**Background**

Panel builders need a three-pole fuse switch disconnector: a hand-operated load switch that carries three size 00 (NH00) blade fuses and protects one outgoing cable. It stands in indoor cabinets. Electricians switch it a few hundred times in its life and change fuses beside live neighbours.

**Goals**

- Switch 160 A at 690 V AC, 50 Hz, category AC-23B, to IEC 60947-3. Withstand 8 kV impulse, and 80 kA with fuses fitted.
- Open all three poles with one hand, at 250 N or less, leaving a visible gap of at least 25 mm.
- Let fuses be changed without tools, away from live metal.
- Give IP20 finger safety, shut and open.
- Allow a voltage check at both ends of each fuse while shut.
- Cost 15 euros or less to make, without fuses, at 50,000 a year.

**Constraints**

- Fuses to IEC 60269-2, up to 12 W each: body up to 54 x 30 x 48 mm; blades 6 x 15 mm, 78.5 mm overall. Grip lugs stand 45 mm apart inside, with heads up to 25 mm wide.
- Fuse clips stand 3 to 5 mm open, with at least 56.5 mm clear between them for the body. Each fuse pulls out at 60 to 250 N.
- At least 8 mm of air between live parts of different poles.
- Shut, everything fits within 200 mm high, 125 mm wide and 100 mm deep.
- Mass without fuses: 700 g or less.
- Fixed upright by two M6 screws, 25 mm apart, one above the other.
- Supply enters at the top, load leaves at the bottom, on M8 lugs or bars up to 20 mm wide, tightened to 12 N m.
- It can be sealed shut with wire up to 2 mm thick.
- A label and a coloured mark show at the front.
- An optional fuse monitor will fit the right side; every unit carries its end plate.

**Design reasoning**

## What the fuse and the hand ask for

A fuse may take 250 N to pull out, so each of its two clips must stand 125 N. The hand may pull 250 N on the handle, about 167 mm above the foot. The base then tips about its foot and puts about 290 N on the upper M6 screw (250 x 167.5 / (93.5 + 68.5²/93.5)). Each terminal takes 12 N m. Whether the base and the terminals' screws stand these loads isn't shown and has to be worked out before release. Three fuses give off up to 36 W in a closed box, so air must rise through it.

## Where to break the current

| Option | Result at the brief's limits |
|---|---|
| Fixed fuses with a separate switch in line | Two more rows of 11.5 mm jaws and an 8 mm gap add 31 mm to a 177.5 mm device: 208.5 mm, over 200. Six more contacts add about 87 g of copper. |
| Fuses in a carrier pulled straight out | 250 N over three fuses allows 83 N each. The clips need at least 60 N, and friction varies far more than that. |
| Fuses in a hinged cover, their blades as moving contacts | The handle gives leverage, and no extra contacts are needed. |

The hinged cover wins, and it serves the cost aim best. The hinge sits at the foot, so the main break and its hot gas are at the top. The handle is 161 mm from the pivot; the upper and lower blades are about 106 and 35 mm from it. At 250 N on the handle a fuse may resist 250 x 161 x 2 / (3 x 141) = 190 N. The hand therefore caps the grip before the fuse standard does.

The cover opens to 105 degrees. The lower end of the fuse moves least, yet it still stands about 36 mm from its jaws.

## Three poles side by side

Lug heads 25 mm wide set the pitch. At 32 mm only 7 mm of air would remain; 34 mm leaves 9. The 4 mm between fuse bodies takes two overlapping barriers, one on the cover and one on the hoods. The base is 106 mm wide.

## Jaws that grip but stay out of reach

The jaws stand 64 mm apart, behind hoods whose faces are 58 mm apart. This is meant to keep a finger off them, but the blades lie only 6.25 mm (upper) and 8.25 mm (lower) in jaws 11.5 mm wide. Whether so short an overlap stays cool enough is open: its heating has to be worked out, and if it is too great the jaws must stand closer together.

Each contact is a 2 mm copper strip bent into two jaws, 5 mm apart at the crowns. The pair has 46 mm², or 3.5 A/mm². Copper alone loses its grip when warm, and spring bronze conducts much worse. A U-shaped steel spring behind plain copper gives both properties cheaply. I estimate 98 N per jaw, nearly half of it from the spring. With friction of 0.17 to 0.45 on four faces, a fuse pulls out at 67 to 176 N.

The jaws' floor is welded under the terminal's tongue, so a pull on the blade presses the joint together. One 3.5 mm screw holds each terminal. Its bolt lies 25.5 mm from the jaws' inner edge, which puts the bolts 115 mm apart. At 100 mm a 20 mm lug, reaching 10 mm past its bolt, would foul the jaws.

## Breaking 160 A by hand

The upper blades leave their jaws after about 6 degrees, the lower ones past 15. The arc therefore forms in the upper domes. Three notched steel plates per pole, 8 mm in front of the jaws, draw it in and split it; gas leaves through a grille at the top. No spring drives the cover, so the operator must move it briskly.

## Holding and releasing the fuse

Slotted shelves take the grip lugs. The fuse goes in through the wide part of the slots and slides until its lug heads lie behind the lips. The lips carry the pull; a plastic leaf only stops the fuse sliding back.

The cover turns on 6 mm pivots with flats 4.2 mm apart. Its keyhole passes the flats only when the open cover is lifted, so it cannot come off while shut. Toes on the hinge cheeks meet stops about 34 mm from the pivot. A 50 N push on the open handle puts about 240 N on the two toes together.

## Materials and processes at 50,000 a year

| Piece | Material | Process and what it asks |
|---|---|---|
| Base, two hoods, cover, arc cages, side plate | PA6-GF30 V0 | Injection moulding; walls near 2 mm, draft, slides for base, hoods and cover |
| Window | Clear PC V0 | Injection moulding in a polished tool |
| Fuse catch | PC V0 | Injection moulding; no undercuts |
| Marker | PA6 V0 | Injection moulding, coloured through |
| Contact | Hard copper ETP, silvered | Cut from slit strip and bent on a multi-slide |
| Contact spring | Stainless 301 | Cut from strip and bent on a multi-slide |
| Terminal | Copper ETP, silvered | Blanked; the screw hole, narrower than the stock, is drilled |
| Arc plate | Steel DC01, blackened | Blanked in one stroke |
| Label | Card | Die cut |

One resin for base, hoods and cover keeps buying simple. Tapping screws, M8 bolts and nuts, and conical washers are bought; the washers keep the clamp tight through heat cycles.

## Putting it together

1. Weld contacts to terminals, silver them, then slide on the springs.
2. Drop the nuts into their hexagon pockets, screw down the terminals, and fit washers and bolts.
3. Slide the arc plates into their cages and snap these into the upper hood.
4. Snap on both hoods. With the knock-outs removed, their cable notches are open to the rear, so they also go on over connected cables.
5. Fit catches, marker, label, window and side plate to the cover. Sealant closes the window's seam.
6. Hook on the cover, cycle it and test.

## Check against the brief

| Target | Verdict |
|---|---|
| 160 A, 690 V, AC-23B, 8 kV, 80 kA | To be tested. The short blade overlap makes temperature rise the critical test. |
| A few hundred switchings | Not shown; wear of jaws and pivots needs an endurance test. |
| Hand force 250 N | To be tested; about 90 to 230 N from the grip estimate, before the cover's detents, whose share has to be worked out |
| Visible gap 25 mm | Met: about 36 mm at the lower end |
| Fuse change without tools | Met: fuses slide out of the open cover, about 36 mm or more from the jaws |
| IP20, shut and open | To be tested with the standard finger |
| Voltage check while shut | Met on fuses with live grip lugs: six 4.4 mm holes lie over the lugs, the upper ones beside the catch, and are far too narrow for the 12 mm standard finger. An ordinary tester bares only about 19 mm of tip, and the blades lie 31 to 36 mm behind the window; the lugs' heads begin about 9 mm behind the holes' mouths. Collars raise these mouths, as the lower lugs lie only about 3 mm behind the window's front and 8 kV asks for 8 mm of air. Fuses with insulated lugs still need a long, slim probe, through six 2.2 mm holes over the blades. |
| 15 euros | Not costed; pieces, bought parts and assembly must be priced before release. Served by fuses as moving contacts, plain copper with steel springs, and one housing resin. |
| Fuse fit | Body met: 58 mm between hoods, 56.5 asked. The jaws, drawn 5 mm open, stand right at their limit, so bending tolerance can take them past it; they must be drawn narrower and the grip estimated afresh. |
| Fuse pull 60 to 250 N | To be tested; 67 to 176 N estimated |
| 8 mm between poles | Met: 8.6 mm between lug heads with side play taken up |
| 200 x 125 x 100 mm | Met: 177.5 x 111.5 x 90.3 mm, with side plate and screw |
| 700 g | Missed: 730 g. Before release, thinner walls in base and cover must save 30 g; where they can spare it has to be worked out, as it costs stiffness. |
| Two M6, 25 mm apart | Met: 7 mm holes at 25 mm, one above the other |
| M8 lugs to 20 mm, 12 N m | Width met: notches 22.4 mm wide. Places met: three terminals at the top, three at the bottom. Torque to be tested. |
| Sealing wire 2 mm | Met: 2.6 mm eye |
| Label, mark, monitor end plate | Met: 31 x 9.5 mm label and coloured mark at the front, plate on the right. The monitor's own fit has to be checked against its drawing. |

The toes are the other weak spot. If a loaded cover falls open, I estimate 115 MPa at their roots against about 150 MPa in bending, so a drop test must confirm them. That margin of 1.3 is too thin, since a broken toe lets the cover and three fuses drop past the stop, perhaps onto a hand. Before release the toes' roots must be thickened until the stress is at most half the strength; the blow has to be worked out afresh, also for a brisk opening by hand, as a stiffer toe takes a harder one. The model has none of the three changes due before release yet: it still has the heavier walls, the thinner toe roots and the jaws 5 mm open.

design.py (build123d, millimetres) builds the pieces and their assembly, and ends with product, the parts list, where each made piece names the folder of its shop programs. Its other words: bodies: what moves as one, the first standing still; joins: how the copies of a body hold; joints: a tree, each at 0 in the pose drawn; holds_by: the pair that keeps a setting, or hand, or load; stops: copies that meet at the end of a range; followers: pushed along until they touch; order: each copy with the way it comes from, and how far; show: about six seconds of the product at work; stands: false if it is held, hung or bolted down; mounted: what a wall, door or bench holds; limbs: a latch, tab or flap that bends as part of its piece; yearly: how many are made in a year; spec: the ratings, loads, sizes and flows of such a product; turn: leaves its place by turning; tools: tool points with their payload. Part 1 of 2:

FILE: design.py
"""Pieces lie as on the bench with the cover shut: x across the poles, y from the foot to the handle, z out of the mounting plate.
Hoods and contacts count y outward, toward their terminals. Profiles are corners (y, z) or (y, z, radius)."""
from math import asin, atan2, cos, degrees, hypot, radians, sin, tan

from build123d import *


HALF, LENGTH, RIM = 53, 156, 46
WALL, THIN, DRAFT, PLAY = 2, 1.4, 0.5, 0.2
INSIDE = 51.2  # side walls, at the rim
PITCH, MIDDLE = 34, 81
POLES = (-PITCH, 0, PITCH)
PIVOT_Y, PIVOT_Z, PIVOT_D, PIVOT_FLATS, PIVOT_PLAY = 10, 36, 6, 4.2, 0.25
OPEN = 105
TOE_ROOT, TOE_R, TOE_ANGLE = 27.3, 35.3, -94  # a toe on each hinge cheek stops the open cover
LIFT_Y, LIFT_Z, LIFT = 42, 26, 16  # only when fully open, the cover lifts off its pivots: so many degrees about this line behind the stops
LIFT_R, LIFT_FROM = hypot(PIVOT_Y - LIFT_Y, PIVOT_Z - LIFT_Z), degrees(atan2(PIVOT_Z - LIFT_Z, PIVOT_Y - LIFT_Y))
PIVOT_PARTING = tan(radians(LIFT_FROM - 90) - asin(PIVOT_FLATS / PIVOT_D))  # slope of the mould's parting, from corner to corner of the flats
HEIGHT = 73.2  # of the foot over the open handle

# Base
DECK, SEAT = 10.5, 17  # the hoods stand on the deck, the contacts on the seats
DECK_END, RIB, RIB_Y = 3.2, 1.6, 99
SIDE_WALL = [(0, 0), (0.4, RIM, 2), (LENGTH - 0.4, RIM), (LENGTH, 0)]
RECESS_X, RECESS_Y, RECESS_Z = 49.3, 119, 17
RECESS_WALL = [(RECESS_Y - 1.8, DECK - WALL), (RECESS_Y - THIN, RIM), (137, RIM), (137.2, RIM - 1.5), (145.2, RIM - 1.5), (145.4, RIM),
               (LENGTH - 0.4, RIM), (LENGTH - 0.1, DECK - WALL)]
FIXING_D, FIXING_PITCH, FIXING_WELL = 7, 25, 13.5  # IEC 60269-2 NH00 base, two M6
FLUTE_Z, FLUTE_PITCH, FLUTE_W = 38.5, 5.7, 2.8
FLUTES, FLUTE_Y, VENTS, VENT_Y = 6, (28, 104.5), 5, (61, 99)
LATCH_WINDOWS = [(138.5, 144.5, 12, 15), (117.5, 126, 12, 15), (36.5, 45.5, 16, 19), (1.5, 6.5, 33.5, 36.5)]
RECESS_WINDOW = (137, 139.5, 33, 35)
RECESS_PANEL = (129.5, 140.5, 22.5, RIM)
LEDGE_WINDOWS = [(138, 144), (146.5, 153.5)]
HOOK_SLOT = [(14.2, 35.5), (12.8, 29.5), (7.8, 27.5)]
SEAL_HOLE, SEAL_EYE, EYE_D = (146, 4), (149.5, 78.5), 2.6
SEAL_ARM = [(146.5, 45), (147, 81.5, 2.3), (151.8, 81.5, 2.3), (153.5, 71, 20), (154, 45)]
DETENT = (124.5, 30)
CHEEK_WELL = [(-3, -1), *[(y, PIVOT_Z + (y - PIVOT_Y) * PIVOT_PARTING) for y in (-1, 13.5)], (36.5, 12), (37.3, -1)]
STOP_Y, STOP_TOP = (42.8, 48), RIM - PLAY
NOSE_Z = 15  # the hoods' end walls snap over noses on the pole walls

# Contacts and terminals
CLIPS_APART = 64  # IEC 60269-2 NH00 base: 56.5 or more clear, jaws 5 open for a 6 x 15 blade; they stand back from an IEC 60529 finger
COPPER_T, COPPER_R, JAW_W, JAW_FOOT = 2, 1.6, 11.5, 7
JAW_LEGS = [(JAW_FOOT, 110.5), (15.9, -51.5, 5), (2.1, 0)]  # straight length, then the bend after it; the tips flare wider than the hood's slot
JAW_FREE = -0.7  # degrees; formed wider and closed by its spring, the copper stays elastic with a blade in
PAD_W, PAD_T, PAD_FROM, PAD_TO, PAD_R = 18, 4, JAW_W + PLAY, 34.5, 2
PAD_Z = SEAT + COPPER_T
TERMINAL_SIDE = [(JAW_FOOT, 0, PAD_R), (JAW_FOOT, PAD_FROM), (PAD_W / 2, PAD_FROM + 2, PAD_R), (PAD_W / 2, PAD_TO, PAD_R)]
TERMINAL = TERMINAL_SIDE + [(-x, *rest) for x, *rest in reversed(TERMINAL_SIDE)]
SCREW_Y, SCREW_D, SCREW_L, SCREW_HEAD, SCREW_HOLE, SCREW_PILOT = 15.8, 3.5, 16, 7, 3.8, 2.8
BOLT_Y, BOLT_D, BOLT_L, BOLT_HOLE = 25.5, 8, 20, 8.5  # IEC 60269-2 NH00 terminal: M8, for a cable lug or a bar
NUT_AF, NUT_T, NUT_WALL, WASHER_T = 13, 6.8, 2, 2
SPRING_T, SPRING_R, SPRING_W, SPRING_Y = 0.8, 3.7, 10, 6.4
SPRING_FREE = 11  # degrees by which each leg is bent further in than it sits
SPRING_LEGS = [(JAW_FOOT, 111.3), (16, -57), (1.5, 0)]

# Hoods
HOOD_HALF, HOOD_TOP, HOOD_WALL, FLOOR_T = 47.3, 45, 1.6, 1.5
FLOOR_HALF, FLANK_T = 50.3, 1.1
SHROUD_VENT_PITCH, SHROUD_VENT_Z = 17.5, (15.5, 40.5)
CAP_HALF, CAP_Y, CAP_BLEND = HOOD_HALF - PITCH, 29, 0.7
BLADE_SLOT, SLOT_SILL = 6.4, 22
MOUTH_Z, MOUTH_ANGLE, MOUTH_W = 44, 4.5, 11.4  # in front of the jaws the slot widens to lead the blade in
DOME_TOP, DOME_INSIDE, DOME_BACK = 60.8, 59, 47.8
DOME = [(CAP_Y, DECK), (29.5, DOME_TOP, 1), (60, DOME_TOP, 15), (60.8, DECK)]
DOME_ROOM = [(30.2, DECK), (30.7, DOME_INSIDE), (DOME_BACK, DOME_INSIDE), (50.4, DECK)]
SHROUD = [(CAP_Y, DECK), (29.4, 52.7, 10), (50, 52.7), (50.4, DECK)]
SHROUD_ROOM = [(30.2, DECK), (30.6, 51.2, 8.8), (48.4, 51.2), (48.8, DECK)]
UPPER_BOX, LOWER_BOX = 39.5, 44.5
BARRIER_X, BARRIER_ROOT = 17.7, 1.92
UPPER_BARRIER = [(1, DECK), (1.6, 63, 2), (11, 74, 3), (30.4, 74, 3), (31, DECK)]
LOWER_BARRIER = [(1, DECK), (1.6, 60.5, 5), (49.8, 60.5, 7), (50.3, DECK)]
TONGUE_Y, TONGUE_W, TONGUE_ROOT, SLIT_W, BARB = 10, 8, 30, 3, 0.92
GRILLE = [*[(i * 3.3, 1.9, 44) for i in range(-2, 3)], (-10.2, 2.8, 50.5), (10.2, 2.8, 50.5)]  # middle, width, start
GRILLE_Z = HOOD_TOP + 0.6
DOME_SLOT_Y, SHROUD_SLOT_Y = 41, 48
FLARE_W, FLARE = 12, [(27, SLOT_SILL - 2), (27, 54), (49.2, 54), (49.1, 52.1), (29.6, 52.1, 9.7), (29.3, SLOT_SILL - 2)]
KNOCKOUT_W, KNOCKOUT_Z, VENT_PITCH, VENT_W = 22.4, (PAD_Z + PAD_T, 40), 3, 1.2
ARC_LEVELS, ARC_Y = (52, 54.3, 56.6), 31  # 8 clear of the jaws
ARC_W, ARC_L, ARC_T = 20, 15.4, 1
CAGE_HALF, CAGE_SIDE, CAGE_Y, CAGE_Z, CAGE_T = 11.6, 2.6, DOME_BACK - PLAY, 50.7, 1.2
ARC_SIDE = [(4.5, 9.7, 4), (4.5, 0, 0.5), (ARC_W / 2, 0, 0.5), (ARC_W / 2, ARC_L, 0.5)]
ARC_PLATE = ARC_SIDE + [(-x, *rest) for x, *rest in reversed(ARC_SIDE)]

# Cover
FACE_R, CROWN_Y, CROWN_Z = 243, 98, 78.5
TOP = CROWN_Z + 1.5  # ribs start here and are trimmed to the curved front
SCOOP_R, SCOOP_AT = 31.3, (166, 78)
HEEL_Y, HEEL_ANGLE, HEEL_R, BROW_Y = 19, 24, 0.8, 154
ARM_X = (43, 51.5)
BAR_AT, BAR_SIZE = (167.5, 71.5), (18.6, 14)
ARM = [(134, 70), (150, 72, 20), (163, 79, 12), (177.5, 79, 7.5), (177.5, 65, 6.5), (162, 56, 25), (BROW_Y + 0.6, RIM), (134, RIM)]
ARM_ROOM = [(137.7, 40), (138, 68.5), (150.5, 70), (163.5, 77), (172, 77), (175.6, 72), (175.9, 40)]
GRIP_BACK = [(BROW_Y, 40), (BROW_Y, 47.5), (157.5, BAR_AT[1]), (220, BAR_AT[1]), (220, 40)]
SCALLOP_PITCH, SCALLOP_R, SCALLOP_DEPTH = 21.6, 24, 2.2
CELL_ROWS = [(160, 164, 73.5), (165.3, 170, 76.3)]  # from, to, top
CREST_ROW = (171.2, 172.8, 175, 73.5)  # from, to under a scallop, to under a crest, top
CHEEK_X = (47.6, 50.7)
CHEEK = [(39.7, RIM), (35.6, 29, 40), (32.5, 17, 20), (25, 7, 20), (15, 3.4, 15), (12.1, 3.2, 0.6)]
CHEEK_NOTCH = [(13.2, 8.1, 2.2)]  # takes the stop as the cover is lifted
CHEEK_HUB = [(0.3, 2, 1.5), (0.3, 22, 10), (4.3, 32, 10), (4.3, 38.5, 2), (10, 43, 4), (HEEL_Y + 0.6, RIM + 1.3)]
CHEEK_WINDOW = [(15, 20.2), (15, 16.5, 1.5), (20.5, 20, 6), (23.6, 30, 15), (23.6, RIM - 2, 0.9), (21.7, RIM - 2, 0.9)]
CHEEK_PANEL = [(36.5, 44), (33, 29, 38), (30.2, 18, 18), (23.5, 9, 18), (15, 5.6), (15, 13.8), (22.4, 18.6, 8), (25.6, 30, 17), (25.6, 44)]
CHEEK_REBATE = [(45, 29), (32.5, 29), (29.7, 18.3, 17), (23, 9.4, 17), (10, 4.6), (9.5, -20), (45, -20)]
POCKET = [(22.3, 48.2), (38.3, 48.2), (38.3, 67.8), (30, 65.6)]
FIN_X, FIN_TIP, FIN_Z = 16.1, 0.82, 19
FIN_RIB_Y, FIN_RIB_Z = 50, 24.5
FRAME_TIES, CLIP_MARK = [(42.5, 52.7), (48.5, 110)], (1.5, 4.5, 125, 128)
FIN = [(123, TOP), (117.3, FIN_Z, 2), (93, FIN_Z, 3), (82, 27.5, 5), (75.5, 27.5, 5), (65, 19.5, 4), (61, 19.5, 4), (41.5, 27.5, 2), (37.7, 52.5), (20, 53), (20, TOP)]
TAB = [(120, RIM), (120.3, 23.5, 3), (126.6, 23.5, 3), (129, RIM)]
BOSS_AT, BOSS_D = (44, 130.3, 66), 6
HEEL_GUSSET_X, HEEL_GUSSET = 5, [(22, 54), (32, 60), (32.3, TOP), (22, TOP)]
ARM_GUSSET = [(147, RIM), (BROW_Y, RIM), (BROW_Y, 70), (136, 70)]
GROOVES = [[(41.5, 51.5 + 2.8 * i), (95, 52.3 + 4 * i), (130.5 if i < 3 else 124, 52.2 + 3.9 * i)] for i in range(6)]
SIDE_SLIT, POCKET_SLIT, POCKET_DEPTH = (126, 134, 63.7, 65.3), (31, 37.5, 55, 56.5), 3.3
SEAL_SLOT_Y = (145.8, 156)
PANE_Y, PANE_HALF, PANE_R, PANE_T, LEDGE = (40, 121), (41.5, 49.5), 7, 1.6, 1.2
PANE_IN = 0.4  # depth of the window's seat
PANE_OUT = PANE_IN - PANE_T
HOOK_X, HOOK_W = (22, 19.2), 3.2
PROBE_Y, PROBE_D, RING_D, TUBE_D = (47, 114), 2.2, 10, 9
FINGER = [(2.5, 108), (2.5, 84, 20), (7, 68, 20), (7, 55, 2)]  # half of the relief along each pole
LABEL_AT, LABEL_SIZE, LABEL_T = (-22, 126.7), (31, 9.5), 0.3
MARKER_Y, MARKER_Z, MARKER_T = 48, 68.4, 3
PLATE = [(105, 58.5, 4), (112.5, 72.5), (126, 72.5), (117.5, 79, 6), (110, 90.5, 1), (73.5, 76.5, 2), (70, 71.5, 1), (83, 63, 10), (93, 57.5, 8)]
PLATE_T, PLATE_SCREW, PLATE_PEG_Z, PLATE_HOLE, PILOT_D = 2, (96, 65.5), 73, 4.5, 3.4

# Fuse stations: IEC 60269-2 NH00 grip lugs, 45 apart inside and 49 outside, necks 6, heads up to 25 wide, from 35 over the blade's lower edge
FUSE_Y, BLADE_Z, LUGS_OUTSIDE = 80, 28, 49
LOW_LUG, HIGH_LUG = FUSE_Y - LUGS_OUTSIDE / 2, FUSE_Y + LUGS_OUTSIDE / 2 - 2
TIP_AT, TIP_D, COLLAR_D, COLLAR_TOP = ((0, LOW_LUG + 1), (9, HIGH_LUG + 1)), 4.4, 7.4, 82  # a tester's tip meets the lugs, the upper ones beside the catch; their heads end at 73
LIP_T, LIP_L, NECK_SLOT, HEAD_SLOT, ENTRY_L = 1.8, 7, 6.4, 25.4, 3.5
SHELF = BLADE_Z + 35 - LIP_T
SHELF_RIB_Z, BRACKET_Z, BARRIER_SWEEP = 72, 69, 115.4

# Insulating leaf catch, whose nose springs in behind the upper lug; a firm push on the fuse frees it
CATCH_Y, CATCH_Z, CATCH_POST, SMALL_PILOT_D = 71.5, 70.5, 7, 2.4
CATCH_T, CATCH_W, CATCH_HOLE = 3, 12, 3.2
CATCH_BACK = [(-5, -2.5), (-3.7, -2.5), (-3.6, 0), (CATCH_POST / 2, 0), (30, 2.6), (33, 2.6), (35.1, 0.1, 0.6), (40.9, 2.9)]
CATCH_FRONT = [(41, 4), (30, 4), (CATCH_POST / 2, CATCH_T), (-5.1, CATCH_T)]


def outline(corners, mode=Mode.ADD):
    """Sketches a polygon; a third number rounds its corner."""
    with BuildSketch() as shape:
        Polygon(*[c[:2] for c in corners], align=None)
        for corner in corners:
            if len(corner) == 3:
                fillet(shape.vertices().sort_by_distance((*corner[:2], 0))[0], corner[2])
    add(shape.sketch, mode=mode)


def span(u0, u1, v0, v1):
    return [(u0, v0), (u1, v0), (u1, v1), (u0, v1)]


def side(x):
    return Plane.YZ.offset(x)


def level(z):
    return Plane.XY.offset(z)


def wall(profile, x0, x1, z, left=DRAFT, right=DRAFT):
    """A profile from x0 to x1 at height z, whose flanks lean in toward +z by their draft."""
    with BuildPart() as solid:
        with BuildSketch(side(x0 - 10)):
            outline(profile) if isinstance(profile, list) else add(profile)
        extrude(amount=x1 - x0 + 20)
        split(bisect_by=Plane((x0, 0, z), z_dir=(1, 0, -tan(radians(left)))))
        split(bisect_by=Plane((x1, 0, z), z_dir=(-1, 0, -tan(radians(right)))))
    return solid.part


def block(x0, x1, y0, y1, z0, z1, draft=DRAFT):
    """A rib or pocket that narrows from z0 to z1."""
    less, lean = abs(z1 - z0) * tan(radians(draft)), draft if z1 > z0 else -draft
    return wall([(y0, z0), (y1, z0), (y1 - less, z1), (y0 + less, z1)], x0, x1, z0, lean, lean)


def pins(places, d, z0, z1, mode=Mode.ADD, draft=DRAFT):
    """Round bosses or holes that narrow from z0 to z1."""
    radii = (d / 2, d / 2 - abs(z1 - z0) * tan(radians(draft)))
    with Locations(*[(x, y, (z0 + z1) / 2) for x, y in places]):
        Cone(*(radii if z1 > z0 else radii[::-1]), abs(z1 - z0), mode=mode)


def strip(legs, t, r):
    """Sketches the section of a bent strip, whose underside starts at the origin; a leg's third number is its own bend radius."""
    with BuildLine() as faces:
        ends = []
        for rise in (0, t):
            at, way = Vector(0, rise), Vector(1, 0)
            for length, angle, *own in legs:
                at = Line(at, at + way * length) @ 1
                if angle:
                    bend = JernArc(at, way, (own[0] if own else r) + (t - rise if angle > 0 else rise), angle)
                    at, way = bend @ 1, bend % 1
            ends.append(at)
        Line(*ends)
        Line((0, 0), (0, t))
    make_face(faces.edges())


def toe(r):
    """A point on the face of the cheek's toe, this far from the pivot."""
    return PIVOT_Y + r * cos(radians(TOE_ANGLE)), PIVOT_Z + r * sin(radians(TOE_ANGLE))


STOP_FACE = [(y, PIVOT_Z + (y - PIVOT_Y) * tan(radians(TOE_ANGLE + OPEN))) for y in STOP_Y]


def both_ends(y):
    """The two places on the base of a point y along a contact."""
    return MIDDLE - CLIPS_APART / 2 - y, MIDDLE + CLIPS_APART / 2 + y


def base_recess():
    """The step in the side wall that takes the cover's tab."""
    with BuildPart() as recess:
        with BuildSketch(side(HALF)):
            outline(span(RECESS_Y, LENGTH + 30, RECESS_Z, 120))
        extrude(amount=RECESS_X - HALF, taper=1)
    return recess.part


def base_windows():
    """All that pierces a side wall."""
    with BuildPart() as windows:
        with BuildSketch(side(HALF + 0.5)):
            with Locations(*[(sum(VENT_Y) / 2, FLUTE_Z - i * FLUTE_PITCH) for i in range(VENTS)]):
                SlotOverall(VENT_Y[1] - VENT_Y[0], FLUTE_W)
            for window in LATCH_WINDOWS:
                outline(span(*window))
            SlotArc(Edge.make_three_point_arc(*HOOK_SLOT), 2.4)
            with Locations(SEAL_HOLE):
                Circle(2.5)
        extrude(amount=-2.7)
        with BuildSketch(side(RECESS_X + 0.5)):
            outline(span(*RECESS_WINDOW))
        extrude(amount=-2.3)
    return windows.part


def base_hollow():
    """What is cored out of the right half from behind."""
    with BuildPart() as hollow:
        add(wall([(-2, -1), (LENGTH + 2, -1), (LENGTH + 1, DECK - WALL), (-1, DECK - WALL)], -1, INSIDE, 0))
        add(wall([(RECESS_Y, 0), (RECESS_Y + PLAY, RECESS_Z - 1.6), (LENGTH + 1, RECESS_Z - 1.6), (LENGTH + 2, 0)], RECESS_X - PLAY, INSIDE, 0))
        for y0, y1 in LEDGE_WINDOWS:
            add(block(RECESS_X + PLAY, INSIDE - PLAY, y0, y1, DECK, RECESS_Z + 0.1))
        for well in (CHEEK_WELL, [(STOP_Y[0] - 1.6, -1), *STOP_FACE, (STOP_Y[1] + 1.6, -1)]):
            add(wall(well, CHEEK_X[0] + 0.4, INSIDE + 0.1, RIM, left=3))
    return hollow.part


SCREW_WELLS = [(x, y) for x in POLES for y in both_ends(SCREW_Y)]
BOLT_WELLS = [(x, y) for x in POLES for y in both_ends(BOLT_Y)]
FIXINGS = [(0, MIDDLE + way * FIXING_PITCH / 2) for way in (-1, 1)]


def base_wells():
    """Blind wells keep the live screws from the mounting plate."""
    with BuildPart() as wells:
        pins(SCREW_WELLS, SCREW_PILOT, PAD_Z, PAD_Z + PAD_T - SCREW_L - 1.5)
        pins(BOLT_WELLS, BOLT_D + 1, PAD_Z, WALL)
        pins(FIXINGS, FIXING_WELL, DECK, 2.8)
    return wells.part


def terminal_seat():
    """A pocket for the nut, a boss for the screw, cheeks that take the bolt's torque from the terminal, and a rib under the jaws."""
    cheek, pocket = PAD_W / 2 + PLAY / 2, NUT_AF / 2 + PLAY / 2
    with BuildPart() as seat:
        with BuildSketch(level(DECK)), Locations((0, BOLT_Y)):
            RegularPolygon(pocket + NUT_WALL, 6, major_radius=False)
        extrude(amount=PAD_Z - DECK, taper=DRAFT)
        with GridLocations(2 * cheek + WALL - PLAY / 2, 0, 2, 1):
            add(block(-WALL / 2, WALL / 2, SCREW_Y - 1, PAD_TO - 0.4, DECK, PAD_Z + PAD_T - 1.5))
        add(block(-cheek - 1, cheek + 1, SCREW_Y - 1, SCREW_Y - 1 + THIN, DECK, PAD_Z))
        pins([(0, SCREW_Y)], 8.4, DECK, PAD_Z)
        with BuildSketch(level(DECK)), Locations((0, BOLT_Y)):
            RegularPolygon(pocket, 6, major_radius=False)
        extrude(amount=PAD_Z - DECK, taper=-DRAFT, mode=Mode.SUBTRACT)
        add(block(-cheek, cheek, BOLT_Y - THIN / 2, BOLT_Y + THIN / 2, DECK, PAD_Z - NUT_T - 0.3))
        add(block(-JAW_FOOT, JAW_FOOT, -PLAY, THIN - PLAY, DECK, SEAT))
    return seat.part


def end_grille():
    """Vents the end of a pole behind its cable; the hood's notch comes down round it."""
    deep, top = DECK_END + 0.3, KNOCKOUT_Z[0] - 0.4
    with BuildPart() as grille:
        with GridLocations(VENT_PITCH, 0, 7, 1):
            add(wall([(0, 0), (deep - 0.5, 0), (deep, DECK - WALL), (deep, DECK), (HOOD_WALL + PLAY, top), (PLAY, top)], -0.95, 0.95, 0))
        with BuildSketch(side(0)):
            outline([(0, 0), (HOOD_WALL, 0), (HOOD_WALL, WALL), (PLAY * WALL / top, WALL)])
        extrude(amount=3 * VENT_PITCH, both=True)
    return grille.part


BASE_ENDS = [Pos(0, 0), Pos(0, LENGTH) * Rot(0, 0, 180)]
SEATS = [Pos(0, MIDDLE) * Rot(0, 0, turn) * Pos(x, CLIPS_APART / 2) for turn in (0, 180) for x in POLES]


def make_base():
    with BuildPart() as base:
        add(wall(SIDE_WALL, INSIDE, HALF, RIM, right=0))
        add(wall(span(DECK_END + 0.3, LENGTH - DECK_END - 0.3, DECK - WALL, DECK), 0, INSIDE, 0, 0, 0))
        add(wall(RECESS_WALL, HOOD_HALF + PLAY, HALF, DECK, right=0))
        add(base_recess(), mode=Mode.SUBTRACT)
        add(base_hollow(), mode=Mode.SUBTRACT)
        with BuildSketch(side(HALF)):
            with Locations(*[(sum(FLUTE_Y) / 2, FLUTE_Z - i * FLUTE_PITCH) for i in range(FLUTES)]):
                SlotOverall(FLUTE_Y[1] - FLUTE_Y[0], FLUTE_W)
        extrude(amount=-0.3, mode=Mode.SUBTRACT)
        with BuildSketch(side(RECESS_X)):
            outline(span(*RECESS_PANEL))
        extrude(amount=-PLAY, mode=Mode.SUBTRACT)
        add(base_windows(), mode=Mode.SUBTRACT)
        # Detent for the cover's tab
        with Locations(side(RECESS_X) * Pos(DETENT)):
            Cone(2.8, 0.8, 2.5, align=(Align.CENTER, Align.CENTER, Align.MIN))
        # Flatted pivot, and the stop for the cheek's toe
        with BuildSketch(side(INSIDE + 0.4)):
            with Locations((PIVOT_Y, PIVOT_Z)):
                Circle(PIVOT_D / 2)
                Rectangle(PIVOT_FLATS, PIVOT_D + 1, rotation=LIFT_FROM, mode=Mode.INTERSECT)
            outline([*STOP_FACE, (STOP_Y[1] - PLAY, STOP_TOP, 1), (STOP_Y[0] + PLAY, STOP_TOP, 1)])
        extrude(amount=-3.6)
        # Kerb that centres the hoods' floors
        add(block(FLOOR_HALF + PLAY / 2, INSIDE, MIDDLE - TONGUE_Y, MIDDLE + TONGUE_Y, DECK, DECK + FLOOR_T))
        # Walls between the terminals, and slots for the hoods' tongues
        for way, end, box in ((-1, 0, LOWER_BOX), (1, LENGTH, UPPER_BOX)):
            near, far, top = MIDDLE + way * (box + THIN + PLAY), end - way * DECK_END, HOOD_TOP - HOOD_WALL - 0.4
            add(wall([(near, DECK), (near + way * 0.4, top), (far + way * 0.8, top), (far + way * 1.2, NOSE_Z + 2.6), (far + way * 2.35, NOSE_Z + 0.4),
                      (far + way * 2.35, NOSE_Z), (far, NOSE_Z), (far - way * 0.3, DECK)], PITCH / 2 - 1.2, PITCH / 2 + 1.2, DECK))
            with Locations((BARRIER_X - 0.4, MIDDLE + way * TONGUE_Y, DECK)):
                Box(BARRIER_ROOT + 1.2, TONGUE_W + 2 * PLAY, 3 * WALL, mode=Mode.SUBTRACT)
        mirror(about=Plane.YZ)
        with Locations(*SEATS):
            add(terminal_seat())
        with Locations(*BASE_ENDS), GridLocations(PITCH, 0, 3, 1):
            add(end_grille())
        pins(SCREW_WELLS, 2 * SCREW_D + 1, DECK - WALL, 3.5)
        pins(BOLT_WELLS, BOLT_D + 1 + 2 * RIB, DECK - WALL, 0)
        pins(FIXINGS, FIXING_WELL + 2 * WALL, DECK - WALL, 0)
        # Ribs lead the pull on the contacts to the fixing screws
        for y, reach in zip((MIDDLE, RIB_Y, *both_ends(SCREW_Y)), (INSIDE + 0.5, INSIDE + 0.5, PITCH, RECESS_X - 0.5)):
            add(block(-reach, reach, y - RIB / 2, y + RIB / 2, DECK - WALL, 0))
        for x in POLES:
            half = (RIB if x else WALL) / 2
            add(block(x - half, x + half, *both_ends(BOLT_Y), DECK - WALL, 0))
        pins([(0, MIDDLE)], 4, DECK - WALL, 0)
        add(base_wells(), mode=Mode.SUBTRACT)
        with Locations(*FIXINGS):
            Hole(FIXING_D / 2)
        # Sealing arm
        add(wall(SEAL_ARM, -RECESS_X, -HOOD_HALF - PLAY, DECK, left=0))
        with Locations(side(-RECESS_X) * Pos(SEAL_EYE)):
            Cylinder(EYE_D / 2, 2 * WALL, mode=Mode.SUBTRACT)
    return base.part


def end_vents(end):
    """Notches in a hood's end wall that pass over the cables, each with a slotted knock-out on two webs, and two latch windows."""
    low, high = KNOCKOUT_Z
    with BuildSketch() as panel:
        for inset, mode in ((0, Mode.ADD), (1, Mode.SUBTRACT)):
            half = KNOCKOUT_W / 2 - inset
            outline([(-half, low + 2), (-half, high - inset, 9 - inset), (half, high - inset, 9 - inset), (half, low + 2)], mode)
        outline(span(-KNOCKOUT_W / 2, KNOCKOUT_W / 2, 0, low))
        with Locations((0, (low + high) / 2 - 0.5)), GridLocations(VENT_PITCH, 0, 4, 1):
            SlotOverall(10, VENT_W + PLAY, rotation=90)
    with BuildPart() as vents:
        with BuildSketch(Plane.XZ.offset(-end - 0.5)), GridLocations(PITCH, 0, 3, 1):
            add(panel.sketch)
        extrude(amount=HOOD_WALL + 1)
        with Locations((0, end - 1, NOSE_Z + 1.2)), GridLocations(PITCH, 0, 2, 1):
            Box(3, 2.2, 2.6)
    return vents.part


def hood_room(end, box, room, outer_from):
    """The inside of a hood's right half: terminal box and contact chambers."""
    with BuildPart() as inside:
        add(block(-1, HOOD_HALF - FLANK_T, box + THIN, end - HOOD_WALL, DECK, HOOD_TOP - HOOD_WALL))
        for x0, x1 in ((-CAP_HALF, CAP_HALF), (outer_from, PITCH + CAP_HALF)):
            add(wall(room, x0 + FLANK_T, x1 - FLANK_T, DECK))
        # A rib laps the base's pole wall and lengthens the creepage between the poles
        add(block(PITCH / 2 - 3, PITCH / 2 - 1.5, box, box + THIN + 4.5, HOOD_TOP - HOOD_WALL, DECK), mode=Mode.SUBTRACT)
    return inside.part


def tongue_slits():
    """Two slits that free a snap tongue in a barrier."""
    with BuildPart() as slits:
        for way in (-1, 1):
            y = TONGUE_Y + way * TONGUE_W / 2
            add(wall([(y, DECK), (y + way, TONGUE_ROOT), (y + way * (SLIT_W - 1), TONGUE_ROOT), (y + way * SLIT_W, DECK)], BARRIER_X - 2.2, BARRIER_X + 2.2, DECK, 3, 3))
    return slits.part


def hood(end, box, room, outer_from, cap, barrier):
    """What both hoods have: terminal box, three contact caps, floor, barriers with snap tongues, and vented end wall."""
    with BuildPart() as shell:
        add(wall([(box, DECK), (box + 0.3, HOOD_TOP), (end - 0.4, HOOD_TOP, 2), (end, 0.5), (end - HOOD_WALL + 0.1, 0.5), (end - HOOD_WALL, DECK)], 0, HOOD_HALF, DECK, left=0))
        with BuildSketch(level(DECK)):
            outline([(0, PLAY), (FLOOR_HALF, PLAY), (FLOOR_HALF, CAP_Y + 2), (PITCH, CAP_Y + 2), (PITCH, box + 1), (0, box + 1)])
        extrude(amount=FLOOR_T)
        for x0, x1 in ((-CAP_HALF, CAP_HALF), (outer_from, PITCH + CAP_HALF)):
            with BuildPart() as blended:
                add(wall(cap, x0, x1, DECK))
                flanks = blended.faces().sort_by(Axis.X)
                free = [flanks[-1]] if 0 < x0 < BARRIER_X else [flanks[0], flanks[-1]]
                fillet([edge for flank in free for edge in flank.edges().sort_by(Axis.Z)[1:]], CAP_BLEND)
        with BuildSketch(level(DECK)):
            with Locations((BARRIER_X, TONGUE_Y)):
                Rectangle(6, TONGUE_W + 2 * SLIT_W)
            with Locations((BARRIER_X + 6, TONGUE_Y)), GridLocations(0, TONGUE_W + SLIT_W, 1, 2):
                Rectangle(12, SLIT_W)
        extrude(amount=FLOOR_T, mode=Mode.SUBTRACT)
        x0, x1, under = BARRIER_X - BARRIER_ROOT / 2, BARRIER_X + BARRIER_ROOT / 2, DECK - WALL - 0.1
        add(wall(barrier, x0, x1, DECK))
        add(tongue_slits(), mode=Mode.SUBTRACT)
        add(hood_room(end, box, room, outer_from), mode=Mode.SUBTRACT)
        # The tongue's barb catches under the deck
        with BuildSketch(Plane.XZ.offset(-TONGUE_Y)):
            outline([(x0, DECK), (x1, DECK), (x1, under), (x1 + BARB, under), (x1 + BARB, under - 0.4), (x1 - 0.4, under - 2.8), (x0 + 0.3, under - 2.8), (x0, under)])
        extrude(amount=TONGUE_W / 2, both=True)
        split(bisect_by=Plane.YZ)
        mirror(about=Plane.YZ)
        add(end_vents(end), mode=Mode.SUBTRACT)
    return shell.part


UPPER_HOOD = (LENGTH - MIDDLE, UPPER_BOX, DOME_ROOM, PITCH - CAP_HALF)
LOWER_HOOD = (MIDDLE, LOWER_BOX, SHROUD_ROOM, BARRIER_X - 0.8)


def blade_slot(y0, y1):
    """The slot through which a blade enters a cap; it ends at y0 on the sill and at y1 in front."""
    profile = [(CAP_Y - 2, SLOT_SILL), (y0, SLOT_SILL), (y1, SHELF), (CAP_Y - 2, SHELF)]
    half = BLADE_SLOT / 2
    with BuildPart() as slot:
        add(wall(profile, -half, half, SLOT_SILL, -DRAFT, -DRAFT))
        add(wall(profile, -half - PLAY, half + PLAY, MOUTH_Z, -MOUTH_ANGLE, -MOUTH_ANGLE))
    return slot.part


def make_upper_hood():
    with BuildPart() as upper:
        add(hood(*UPPER_HOOD, DOME, UPPER_BARRIER))
        with GridLocations(PITCH, 0, 3, 1):
            add(blade_slot(DOME_SLOT_Y - 1, DOME_SLOT_Y), mode=Mode.SUBTRACT)
            for x, w, y in GRILLE:
                add(block(x - w / 2, x + w / 2, y, DOME[-1][0] + 1, SHELF, GRILLE_Z), mode=Mode.SUBTRACT)
            add(block(-MOUTH_W / 2, MOUTH_W / 2, CAP_Y - 2, DOME_SLOT_Y + 1, DOME_TOP, DOME_TOP - 1, 50), mode=Mode.SUBTRACT)
        # Bead along the top edge
        with BuildSketch(side(0)):
            with Locations((LENGTH - MIDDLE - 1.9, HOOD_TOP - 0.9)):
                Circle(1.45)
            split(bisect_by=Plane.XZ.offset(1.3 - HOOD_TOP), keep=Keep.BOTTOM)
        extrude(amount=HOOD_HALF - 0.4, both=True)
    return upper.part


def make_arc_cage():
    """Grooved walls carry the arc plates, which the dome's wall shuts in; a tongue snaps into the grille's middle slot."""
    top, foot, deep, inner = DOME_INSIDE - PLAY, GRILLE_Z + PLAY / 2, CAGE_Y - ARC_Y, CAGE_HALF - CAGE_SIDE
    with BuildPart() as cage:
        add(block(inner, CAGE_HALF, CAGE_Z, top, 0, deep))
        with BuildSketch():
            outline([(0, foot), (2.5, foot, 1), (2.5, top - WALL, 1), (inner + 1, top - WALL), (inner + 1, top), (0, top)])
        extrude(amount=CAGE_T)
        for z in ARC_LEVELS:
            add(block(0, ARC_W / 2 + 0.25, z - PLAY, z + ARC_T + PLAY, deep, CAGE_T), mode=Mode.SUBTRACT)
        mirror(about=Plane.YZ)
        add(wall([(foot, 0), (foot, -1.6), (foot + 0.8, -1.6), (foot + 4.5, 0)], -0.6, 0.6, 0, 0, 0))
    return cage.part


def shroud_vents():
    with BuildPart() as vents:
        with Locations(*[(x, CAP_Y, sum(SHROUD_VENT_Z) / 2) for x in POLES]), GridLocations(SHROUD_VENT_PITCH, 0, 2, 1):
            Box(2, 3.4, SHROUD_VENT_Z[1] - SHROUD_VENT_Z[0])
    return vents.part


def make_lower_hood():
    with BuildPart() as lower:
        add(hood(*LOWER_HOOD, SHROUD, LOWER_BARRIER))
        with GridLocations(PITCH, 0, 3, 1):
            add(blade_slot(SHROUD_SLOT_Y - 1, SHROUD_SLOT_Y), mode=Mode.SUBTRACT)
            add(wall(FLARE, -FLARE_W / 2, FLARE_W / 2, RIM, -1, -1), mode=Mode.SUBTRACT)
        add(shroud_vents(), mode=Mode.SUBTRACT)
    return lower.part


def face_disc(inset, mode=Mode.ADD):
    """Sketches all that lies this far behind the cover's curved front."""
    with Locations((CROWN_Y, CROWN_Z - FACE_R)):
        Circle(FACE_R - inset, mode=mode)


def cover_profile(inset, back=RIM):
    """The cover from the side: slanted heel, curved front and the scoop under the handle."""
    heel, lean = HEEL_Y + inset / cos(radians(HEEL_ANGLE)), tan(radians(HEEL_ANGLE))
    with BuildSketch() as profile:
        outline([(heel + (back - RIM) * lean, back, HEEL_R), (heel + (CROWN_Z + 1 - RIM) * lean, CROWN_Z + 1), (BROW_Y + inset, CROWN_Z + 1), (BROW_Y + inset, back)])
        face_disc(inset, Mode.INTERSECT)
        with Locations(SCOOP_AT):
            Circle(SCOOP_R + inset, mode=Mode.SUBTRACT)
    return profile.sketch


def pane(grow):
    """The window's outline."""
    (y0, y1), (low, high), r = PANE_Y, PANE_HALF, PANE_R + grow
    return [(-low - grow, y0 - grow, r), (low + grow, y0 - grow, r), (high + grow, y1 + grow, r), (-high - grow, y1 + grow, r)]


def label_tab(grow, short=0):
    """The outline of the window's tab over the label."""
    (x, y), (w, h) = LABEL_AT, LABEL_SIZE
    x0, x1, top = x - w / 2 - 1 - grow, x + w / 2 + 1 + grow - short, y + h / 2 + 0.5 + grow
    return [(x0, PANE_Y[1] - 1), (x1, PANE_Y[1] - 1), (x1, top, 1.5), (x0, top, 1.5)]


def skin(plan, outer, inner):
    """A plan shape laid on the cover's front, between two depths behind it."""
    with BuildPart() as layer:
        with BuildSketch(side(0)):
            face_disc(outer)
            face_disc(inner, Mode.SUBTRACT)
        extrude(amount=HALF, both=True)
        with BuildSketch(level(RIM)):
            outline(plan) if isinstance(plan, list) else add(plan)
        extrude(amount=RIM, mode=Mode.INTERSECT)
    return layer.part


def on_face(x, y, inset):
    """A place on the cover's front, square to it."""
    centre = Vector(x, CROWN_Y, CROWN_Z - FACE_R)
    out = Vector(0, y - CROWN_Y, (FACE_R**2 - (y - CROWN_Y) ** 2) ** 0.5).normalized()
    return Plane(centre + out * (FACE_R - inset), (1, 0, 0), out).location


def cover_opening():
    with BuildPart() as opening:
        with BuildSketch(level(SHELF + LIP_T)):
            outline(pane(-LEDGE))
        extrude(amount=20, taper=-DRAFT)
    return opening.part


def grip_cells():
    """The lattice that cores the right half of the handle."""
    back = BAR_AT[1] - BAR_SIZE[1] / 2 - 1
    with BuildPart() as cells:
        for i in range(4):
            x0, x1 = i * SCALLOP_PITCH / 2 + 0.6, (i + 1) * SCALLOP_PITCH / 2 - 0.6
            for y0, y1, top in CELL_ROWS:
                add(block(x0, x1, y0, y1, back, top))
            y0, trough, crest, top = CREST_ROW
            with BuildSketch(level(back)):
                outline([(x0, y0), (x1, y0), (x1, crest if i % 2 else trough), (x0, trough if i % 2 else crest)])
            extrude(amount=top - back, taper=DRAFT)
        add(wall(ARM_ROOM, ARM_X[0] + WALL, ARM_X[1] - THIN, RIM))
    return cells.part


def grip():
    """The right half of the handle's bar, with its finger scallops."""
    y, z = BAR_AT
    with BuildPart() as bar:
        with BuildSketch(side(0)), Locations(BAR_AT):
            SlotOverall(*BAR_SIZE)
        extrude(amount=ARM_X[0] + 1)
        for x in (SCALLOP_PITCH / 2, 1.5 * SCALLOP_PITCH):
            centre = (x, y + BAR_SIZE[0] / 2 - SCALLOP_DEPTH + SCALLOP_R, z)
            with BuildSketch(Plane(centre, (0, 1, 0), (1, 0, 0))):
                outline(span(0, SCALLOP_R + 6, -8, 8))
                with Locations((SCALLOP_R + 9, 0)):
                    Circle(9, mode=Mode.SUBTRACT)
            revolve(axis=Axis(centre, (0, 0, 1)), mode=Mode.SUBTRACT)
    return bar.part


def arm_panel():
    """The sunk field on the right arm of the handle."""
    with BuildPart() as panel:
        with BuildSketch(side(ARM_X[1])):
            outline(ARM)
            offset(amount=-1.6)
            with Locations(SCOOP_AT):
                Circle(SCOOP_R - 1.6, mode=Mode.INTERSECT)
        extrude(amount=-0.3)
    return panel.part


def cheek():
    """The right hinge cheek: a closed loop, whose keyhole passes the pivot's flats only as the open cover is lifted."""
    with BuildSketch() as hook:
        outline([*CHEEK, *CHEEK_NOTCH, (*toe(TOE_ROOT), 2.5), toe(TOE_R), *CHEEK_HUB])
        outline(CHEEK_WINDOW, Mode.SUBTRACT)
        with Locations((PIVOT_Y, PIVOT_Z)):
            Circle((PIVOT_D + PIVOT_PLAY) / 2, mode=Mode.SUBTRACT)
        with Locations(Pos(PIVOT_Y, PIVOT_Z) * Rot(0, 0, -OPEN) * Pos(LIFT_Y - PIVOT_Y, LIFT_Z - PIVOT_Z)):
            SlotArc(Edge.make_circle(LIFT_R, start_angle=LIFT_FROM, end_angle=LIFT_FROM + LIFT), PIVOT_FLATS + 2 * PLAY, mode=Mode.SUBTRACT)
    with BuildPart() as plate:
        add(wall(hook.sketch, *CHEEK_X, RIM, -DRAFT, 0))
        add(cheek_rebate(), mode=Mode.SUBTRACT)
        with BuildSketch(side(CHEEK_X[1])):
            outline(CHEEK_PANEL)
        extrude(amount=-0.4, mode=Mode.SUBTRACT)
    return plate.part


def cheek_rebate():
    return wall(CHEEK_REBATE, CHEEK_X[0] - 2, CHEEK_X[0] + 0.7, RIM)


def side_pocket():
    """Cores the root of the right cheek from outside."""
    with BuildPart() as pocket:
        with BuildSketch(side(HALF)):
            outline(POCKET)
        extrude(amount=-POCKET_DEPTH, taper=2)
        with BuildSketch(side(HALF - POCKET_DEPTH)):
            outline(span(*POCKET_SLIT))
        extrude(amount=-0.8)
    return pocket.part


def plate_holes():
    """Blind holes for the side plate's screw and peg."""
    with BuildPart() as holes:
        with BuildSketch(side(HALF)), Locations(PLATE_SCREW):
            Circle(PILOT_D / 2)
        extrude(amount=-11.7, taper=DRAFT)
        with BuildSketch(side(HALF)), Locations((PLATE_SCREW[0], PLATE_PEG_Z)):
            Rectangle(4.2, 4.2)
        extrude(amount=-5, taper=1)
    return holes.part


def lug_room():
    """Lets the right fuse's lower lug pass under the window's ledge."""
    with BuildPart() as room:
        add(block(PITCH + 6.7, PITCH + HEAD_SLOT / 2 + 0.7, LOW_LUG - 1.1, LOW_LUG + LIP_L + ENTRY_L + 0.7, SHELF - 1, TOP, 3))
        add(wall(cover_profile(THIN), 0, HALF, 0), mode=Mode.INTERSECT)
    return room.part


def fuse_station():
    """Two slotted shelves that take a fuse's grip lugs, and the post of its catch."""
    low, high, half, head, neck = LOW_LUG, HIGH_LUG, PITCH / 2, HEAD_SLOT / 2, NECK_SLOT / 2
    entry, post = low + LIP_L + ENTRY_L, CATCH_POST / 2
    with BuildPart() as station:
        with BuildSketch(level(SHELF)):
            outline([(0, low - 3), (half, low - 3), (half, low + 18), (9, low + 18), (9, entry, 1), (head, entry), (head, low + LIP_L), (neck, low + LIP_L, 2), (neck, low), (0, low)])
            outline([(0, high - 3.5), (half, high - 3.5), (half, high + 14.5), (head, high + 14.5), (head, high + LIP_L), (neck, high + LIP_L, 2), (neck, high - 1.5), (0, high - 1.5)])
            with Locations((12.3, low + 14)):
                Rectangle(3.6, 4.4, mode=Mode.SUBTRACT)
            mirror(about=Plane.YZ)
        extrude(amount=LIP_T)
        for y, top in ((low - 3, SHELF_RIB_Z), (CATCH_Y + post - LIP_T, CATCH_Z), (high - 3.5, SHELF_RIB_Z)):
            add(wall([(y, SHELF), (y + 0.1, top), (y + LIP_T - 0.1, top), (y + LIP_T, SHELF)], -half, half, SHELF, 0, 0))
        add(block(-post, post, CATCH_Y - post, CATCH_Y + post - 1, SHELF, CATCH_Z))
        pins([(0, CATCH_Y)], SMALL_PILOT_D, CATCH_Z, SHELF + WALL, Mode.SUBTRACT)
    return station.part


def carrier():
    """The right half of the frame behind the window, with its fuse stations and the phase barrier between them."""
    with BuildPart() as frame:
        with Locations((0, 0), (PITCH, 0)):
            add(fuse_station())
        with BuildSketch(level(SHELF)):
            outline(pane(0))
        extrude(amount=20, mode=Mode.INTERSECT)
        add(block(FIN_X, BARRIER_X + 1.4, FUSE_Y, BARRIER_SWEEP, TOP, SHELF - 1), mode=Mode.SUBTRACT)  # room for the upper hood's barrier
        # Ribs lead the outer fuse's pull round that room to the phase barrier
        add(block(HEAD_SLOT / 2 + 0.5, PITCH - HEAD_SLOT / 2 - 0.5, BARRIER_SWEEP - 0.3, BARRIER_SWEEP + 1.7, SHELF, BRACKET_Z))
        add(block(BARRIER_X + 1.6, BARRIER_X + 3, FUSE_Y + 20, BARRIER_SWEEP, SHELF, BRACKET_Z - 2))
        with BuildPart():
            with BuildSketch(level(SHELF)):
                outline(pane(0.3))
            extrude(amount=20, taper=-DRAFT)
            with BuildSketch(level(SHELF)):
                outline(pane(-LEDGE))
            extrude(amount=LIP_T, mode=Mode.SUBTRACT)
            add(cover_opening(), mode=Mode.SUBTRACT)
        # Ribs tie the frame to the side wall
        for x, y in FRAME_TIES:
            add(block(x, INSIDE + 0.4, y, y + THIN, TOP, SHELF))
        # The phase barrier is thickest at the shelves; behind the window it narrows again
        with BuildPart():
            add(wall(FIN, FIN_X - FIN_TIP / 2, FIN_X + FIN_TIP / 2, FIN_Z, -DRAFT, -DRAFT))
            add(cover_opening(), mode=Mode.SUBTRACT)
        thick = FIN_TIP / 2 + (SHELF + LIP_T - FIN_Z) * tan(radians(DRAFT))
        add(wall(span(*PANE_Y, SHELF + LIP_T, TOP), FIN_X - thick, FIN_X + thick, SHELF + LIP_T))
        add(block(FIN_X - THIN, FIN_X + PLAY, FIN_RIB_Y - THIN / 2, FIN_RIB_Y + THIN / 2, SHELF + LIP_T / 2, FIN_RIB_Z))
        # Root of the cheek, gussets at heel and handle, and the accessory boss
        add(wall([(HEEL_Y + 1.5, RIM), (HEEL_Y + 1.5, TOP), (CHEEK[0][0] + 0.4, TOP), CHEEK[0]], CHEEK_X[0], INSIDE + 0.4, RIM, -DRAFT, 0))
        add(wall(HEEL_GUSSET, HEEL_GUSSET_X - 0.5, HEEL_GUSSET_X + 0.5, RIM, -DRAFT, -DRAFT))
        add(wall(ARM_GUSSET, ARM_X[0] + 0.6, ARM_X[0] + 3, RIM, -DRAFT, 0))
        x, y, z = BOSS_AT
        pins([(x, y)], BOSS_D, TOP, z)
        add(block(x, INSIDE + 0.4, y - THIN / 2, y + THIN / 2, TOP, z))
        pins([(x, y)], SMALL_PILOT_D, z, z + 7.5, Mode.SUBTRACT)
        add(wall(cover_profile(1.2, 0), 0, HALF, 0, 0, 0), mode=Mode.INTERSECT)
    return frame.part


def make_cover():
    with BuildPart() as cover:
        add(wall(cover_profile(0), 0, HALF, 0, 0, 0))
        fillet(cover.edges().group_by(Axis.X)[-1].sort_by(Axis.Z)[-1], 1.2)
        # Handle
        add(wall(ARM, *ARM_X, RIM, right=0))
        add(wall(GRIP_BACK, -1, ARM_X[0] + 0.6, RIM), mode=Mode.SUBTRACT)
        add(grip())
        add(arm_panel(), mode=Mode.SUBTRACT)
        # Inside
        add(wall(cover_profile(WALL, RIM - 1), -1, INSIDE, RIM), mode=Mode.SUBTRACT)
        add(cover_opening(), mode=Mode.SUBTRACT)
        add(carrier())
        add(lug_room(), mode=Mode.SUBTRACT)
        add(grip_cells(), mode=Mode.SUBTRACT)
        add(cheek())
        # Side wall: detent tab, pocket, grooves
        add(wall(TAB, INSIDE, HALF, RIM, -DRAFT, 0))
        with Locations(side(HALF) * Pos(DETENT)):
            Cylinder(EYE_D / 2, 2 * WALL, mode=Mode.SUBTRACT)
        add(side_pocket(), mode=Mode.SUBTRACT)
        with BuildSketch(side(HALF)):
            for groove in GROOVES:
                SlotArc(Edge.make_three_point_arc(*groove), 1.3)
        extrude(amount=-0.4, mode=Mode.SUBTRACT)
        with BuildSketch(side(HALF)):
            outline(span(*SIDE_SLIT))
        extrude(amount=-0.9, mode=Mode.SUBTRACT)
        mirror(about=Plane.YZ)
        # Pad for the side plate
        y = PLATE_SCREW[0]
        add(block(46.6, INSIDE + 0.4, y - 4.3, y + 4.3, 77, SHELF))
        add(block(39.6, 46.8, y - 4.3, y + 4.3, SHELF, 69.8))
        add(plate_holes(), mode=Mode.SUBTRACT)
        # Seats of window, label and marker, and the slot for the sealing arm
        for plan in (pane(PLAY), label_tab(PLAY), span(-3.5, 3.5, PANE_Y[0] - 1, PANE_Y[0])):
            add(skin(plan, -1, PANE_IN), mode=Mode.SUBTRACT)
        add(skin(span(*CLIP_MARK), WALL - 0.4, WALL + 1), mode=Mode.SUBTRACT)
        with Locations(on_face(*LABEL_AT, PANE_IN)):
            Box(LABEL_SIZE[0] + 2 * PLAY, LABEL_SIZE[1] + 2 * PLAY, 2 * LABEL_T + PLAY, mode=Mode.SUBTRACT)
        add(block(FIN_X - 2, FIN_X + 2, MARKER_Y - MARKER_T / 2 - PLAY, MARKER_Y + MARKER_T / 2 + PLAY, 75, MARKER_Z), mode=Mode.SUBTRACT)
        add(block(-RECESS_X - 0.55, -HOOD_HALF, *SEAL_SLOT_Y, CROWN_Z, 66), mode=Mode.SUBTRACT)
    return cover.part


def window_hooks():
    """Where the hooks stand; each looks outward along its y."""
    return [Location((x, y - way * (LEDGE + PLAY), 0), 90 - 90 * way) for way, y, off in zip((-1, 1), PANE_Y, HOOK_X) for x in (-off, off)]


def make_window():
    with BuildSketch() as rings, Locations(*[(x, y) for x in POLES for y in PROBE_Y]):
        Circle(RING_D / 2)
        Circle(RING_D / 2 - 1.2, mode=Mode.SUBTRACT)
    with BuildSketch() as ribs, Locations(*[(x, 0) for x in POLES]):
        outline(FINGER + [(-x, *rest) for x, *rest in reversed(FINGER)])
    with BuildPart() as window:
        for plan in (pane(0), label_tab(0, short=5)):
            add(skin(plan, PANE_OUT, PANE_IN))
        add(skin(rings.sketch, PANE_OUT - 0.8, 0))
        add(skin(ribs.sketch, PANE_OUT - 0.4, 0))
        # Guide tubes and holes for a voltage probe
        tubes = [(x, PROBE_Y[0]) for x in POLES]
        with BuildPart():
            pins(tubes, TUBE_D, TOP, SHELF + 1)
            pins(tubes, TUBE_D - 2 * THIN, SHELF + 1, TOP, Mode.SUBTRACT)
            add(wall(cover_profile(0), -HALF, HALF, 0), mode=Mode.INTERSECT)
        with Locations(*[(x, y, CROWN_Z) for x in POLES for y in PROBE_Y]):
            Hole(PROBE_D / 2)
        # Collars and holes for a tester's tip, over the grip lugs
        tips = [(x + off, y) for x in POLES for off, y in TIP_AT]
        with BuildPart():
            pins(tips, COLLAR_D, SHELF, COLLAR_TOP)
            add(wall(cover_profile(0), -HALF, HALF, 0), mode=Mode.SUBTRACT)
        pins(tips, TIP_D, COLLAR_TOP, SHELF, Mode.SUBTRACT)
        under = SHELF - 0.1
        with Locations(*window_hooks()):
            add(block(-HOOK_W / 2 - 1, HOOK_W / 2 + 1, -1.2, 2, TOP, SHELF), mode=Mode.SUBTRACT)
        with BuildPart():
            with Locations(*window_hooks()):
                add(wall([(-1, TOP), (0, under), (BARB, under), (BARB, under - 0.4), (-0.4, under - 2.4), (-1.3, under - 2.4), (-2.4, TOP)],
                         -HOOK_W / 2, HOOK_W / 2, TOP, -DRAFT, -DRAFT))
            add(wall(cover_profile(0), -HALF, HALF, 0), mode=Mode.INTERSECT)
    return window.part


def make_label():
    with BuildPart() as label:
        with BuildSketch():
            RectangleRounded(*LABEL_SIZE, 1)
        extrude(amount=LABEL_T)
    return label.part


def make_marker():
    slot = FIN_TIP / 2 + (MARKER_Z - 1.5 - FIN_Z) * tan(radians(DRAFT)) + PLAY
    with BuildPart() as marker:
        with BuildSketch():
            outline([(0, 0), (slot, 0), (slot, -2.5), (slot + 0.4, -3), (3, -3), (3, 0), (7, 0), (7, 3.5, 1), (0, 3.5)])
            mirror(about=Plane.YZ)
        extrude(amount=MARKER_T / 2, both=True)
    return marker.part


def make_side_plate():
    with BuildPart() as plate:
        with BuildSketch():
            outline(PLATE)
            with Locations(PLATE_SCREW):
                Circle(PLATE_HOLE / 2, mode=Mode.SUBTRACT)
        extrude(amount=PLATE_T)
        with Locations((PLATE_SCREW[0], PLATE_PEG_Z)):  # peg against turning
            add(block(-1.95, 1.95, -1.95, 1.95, 0, -1.5, 3))
    return plate.part


def make_contact():
    with BuildPart() as contact:
        with BuildSketch(Plane.XZ):
            strip(JAW_LEGS, COPPER_T, COPPER_R)
        extrude(amount=-JAW_W)
        mirror(about=Plane.YZ)
    return contact.part


def make_terminal():
    """A flat bar, whose tongue lies on the floor of the jaws."""
    with BuildPart() as terminal:
        with BuildSketch():
            outline(TERMINAL)
        extrude(amount=PAD_T)
        with Locations((0, SCREW_Y, PAD_T)):
            CounterSinkHole(SCREW_HOLE / 2, SCREW_HEAD / 2 + PLAY, counter_sink_angle=90)
        with Locations((0, BOLT_Y)):
            Hole(BOLT_HOLE / 2)
    return terminal.part


def make_contact_spring():
    with BuildPart() as spring:
        with BuildSketch(Plane.XZ):
            strip(SPRING_LEGS, SPRING_T, SPRING_R)
        extrude(amount=SPRING_W / 2, both=True)
        mirror(about=Plane.YZ)
    return spring.part


def make_arc_plate():
    with BuildPart() as plate:
        with BuildSketch():
            outline(ARC_PLATE)
        extrude(amount=ARC_T)
    return plate.part


def make_fuse_catch():
    with BuildPart() as catch:
        add(wall(CATCH_BACK + CATCH_FRONT, -CATCH_W / 2, CATCH_W / 2, CATCH_T, -DRAFT, -DRAFT))
        Hole(CATCH_HOLE / 2)
    return catch.part


def pan_screw(d, length, head_d, head_h, point):
    with BuildPart() as screw:
        with BuildSketch(Plane.XZ):
            outline([(0, -length), (d / 2 - point[0], -length), (d / 2, point[1] - length), (d / 2, 0), (head_d / 2, 0), (head_d / 2, head_h, 0.55 * head_h), (0, head_h)])
        revolve(axis=Axis.Z)
        with BuildSketch(level(head_h)):
            for turn in (0, 90):
                Rectangle(0.5 * head_d, 0.12 * head_d, rotation=turn)
        extrude(amount=-0.6 * head_h, mode=Mode.SUBTRACT)
    return screw.part

def make_contact_screw():
    r, head = SCREW_D / 2, SCREW_HEAD / 2
    with BuildPart() as screw:
        with BuildSketch(Plane.XZ):
            outline([(0, -SCREW_L), (0.35, -SCREW_L), (r, 2.8 - SCREW_L), (r, r - head), (head, 0), (0, 0)])
        revolve(axis=Axis.Z)
        with BuildSketch():
            for turn in (0, 90):
                Rectangle(head, 0.8, rotation=turn)
        extrude(amount=-1.5, mode=Mode.SUBTRACT)
    return screw.part


def hexagon(height):
    """A nut's or bolt head's body, with its corners chamfered."""
    r = NUT_AF / 2
    with BuildPart() as body:
        with BuildSketch():
            RegularPolygon(r, 6, major_radius=False)
        extrude(amount=height)
        with BuildSketch(Plane.XZ):
            outline([(0, 0), (r - 0.1, 0), (r + 1.1, 0.8), (r + 1.1, height - 0.8), (r - 0.1, height), (0, height)])
        revolve(axis=Axis.Z, mode=Mode.INTERSECT)
    return body.part


def make_terminal_bolt():
    with BuildPart() as bolt:
        Cylinder(BOLT_D / 2, BOLT_L, align=(Align.CENTER, Align.CENTER, Align.MAX))
        chamfer(bolt.edges().sort_by(Axis.Z)[0], 0.6)
        add(hexagon(5.3))
    return bolt.part


def make_terminal_nut():
    with BuildPart() as nut:
        add(hexagon(NUT_T))
        Hole(BOLT_D / 2)
    return nut.part


def make_tapping_screw():
    return pan_screw(4.2, 13, 8, 3.5, (1.7, 3.4))


def make_catch_screw():
    return pan_screw(2.9, 9.5, 5.5, 2.4, (1.15, 2.3))


def make_conical_washer():
    """Pressed flat, as under the tightened bolt."""
    with BuildPart() as washer:
        with BuildSketch():
            Circle(9)
            Circle(4.2, mode=Mode.SUBTRACT)
        extrude(amount=WASHER_T)
    return washer.part


FIXED = Pos(0, 0, HEIGHT) * Rot(90, 0, 0)
SWUNG = FIXED * Pos(0, PIVOT_Y, PIVOT_Z) * Rot(OPEN, 0, 0) * Pos(0, -PIVOT_Y, -PIVOT_Z)
ENDS = [FIXED * Pos(0, MIDDLE) * Rot(0, 0, turn) for turn in (0, 180)]
CONTACTS = [FIXED * seat * Pos(0, 0, SEAT) for seat in SEATS]
TERMINALS = [at * Pos(0, 0, COPPER_T) for at in CONTACTS]
CATCHES = [SWUNG * Pos(x, CATCH_Y, CATCH_Z) for x in POLES]
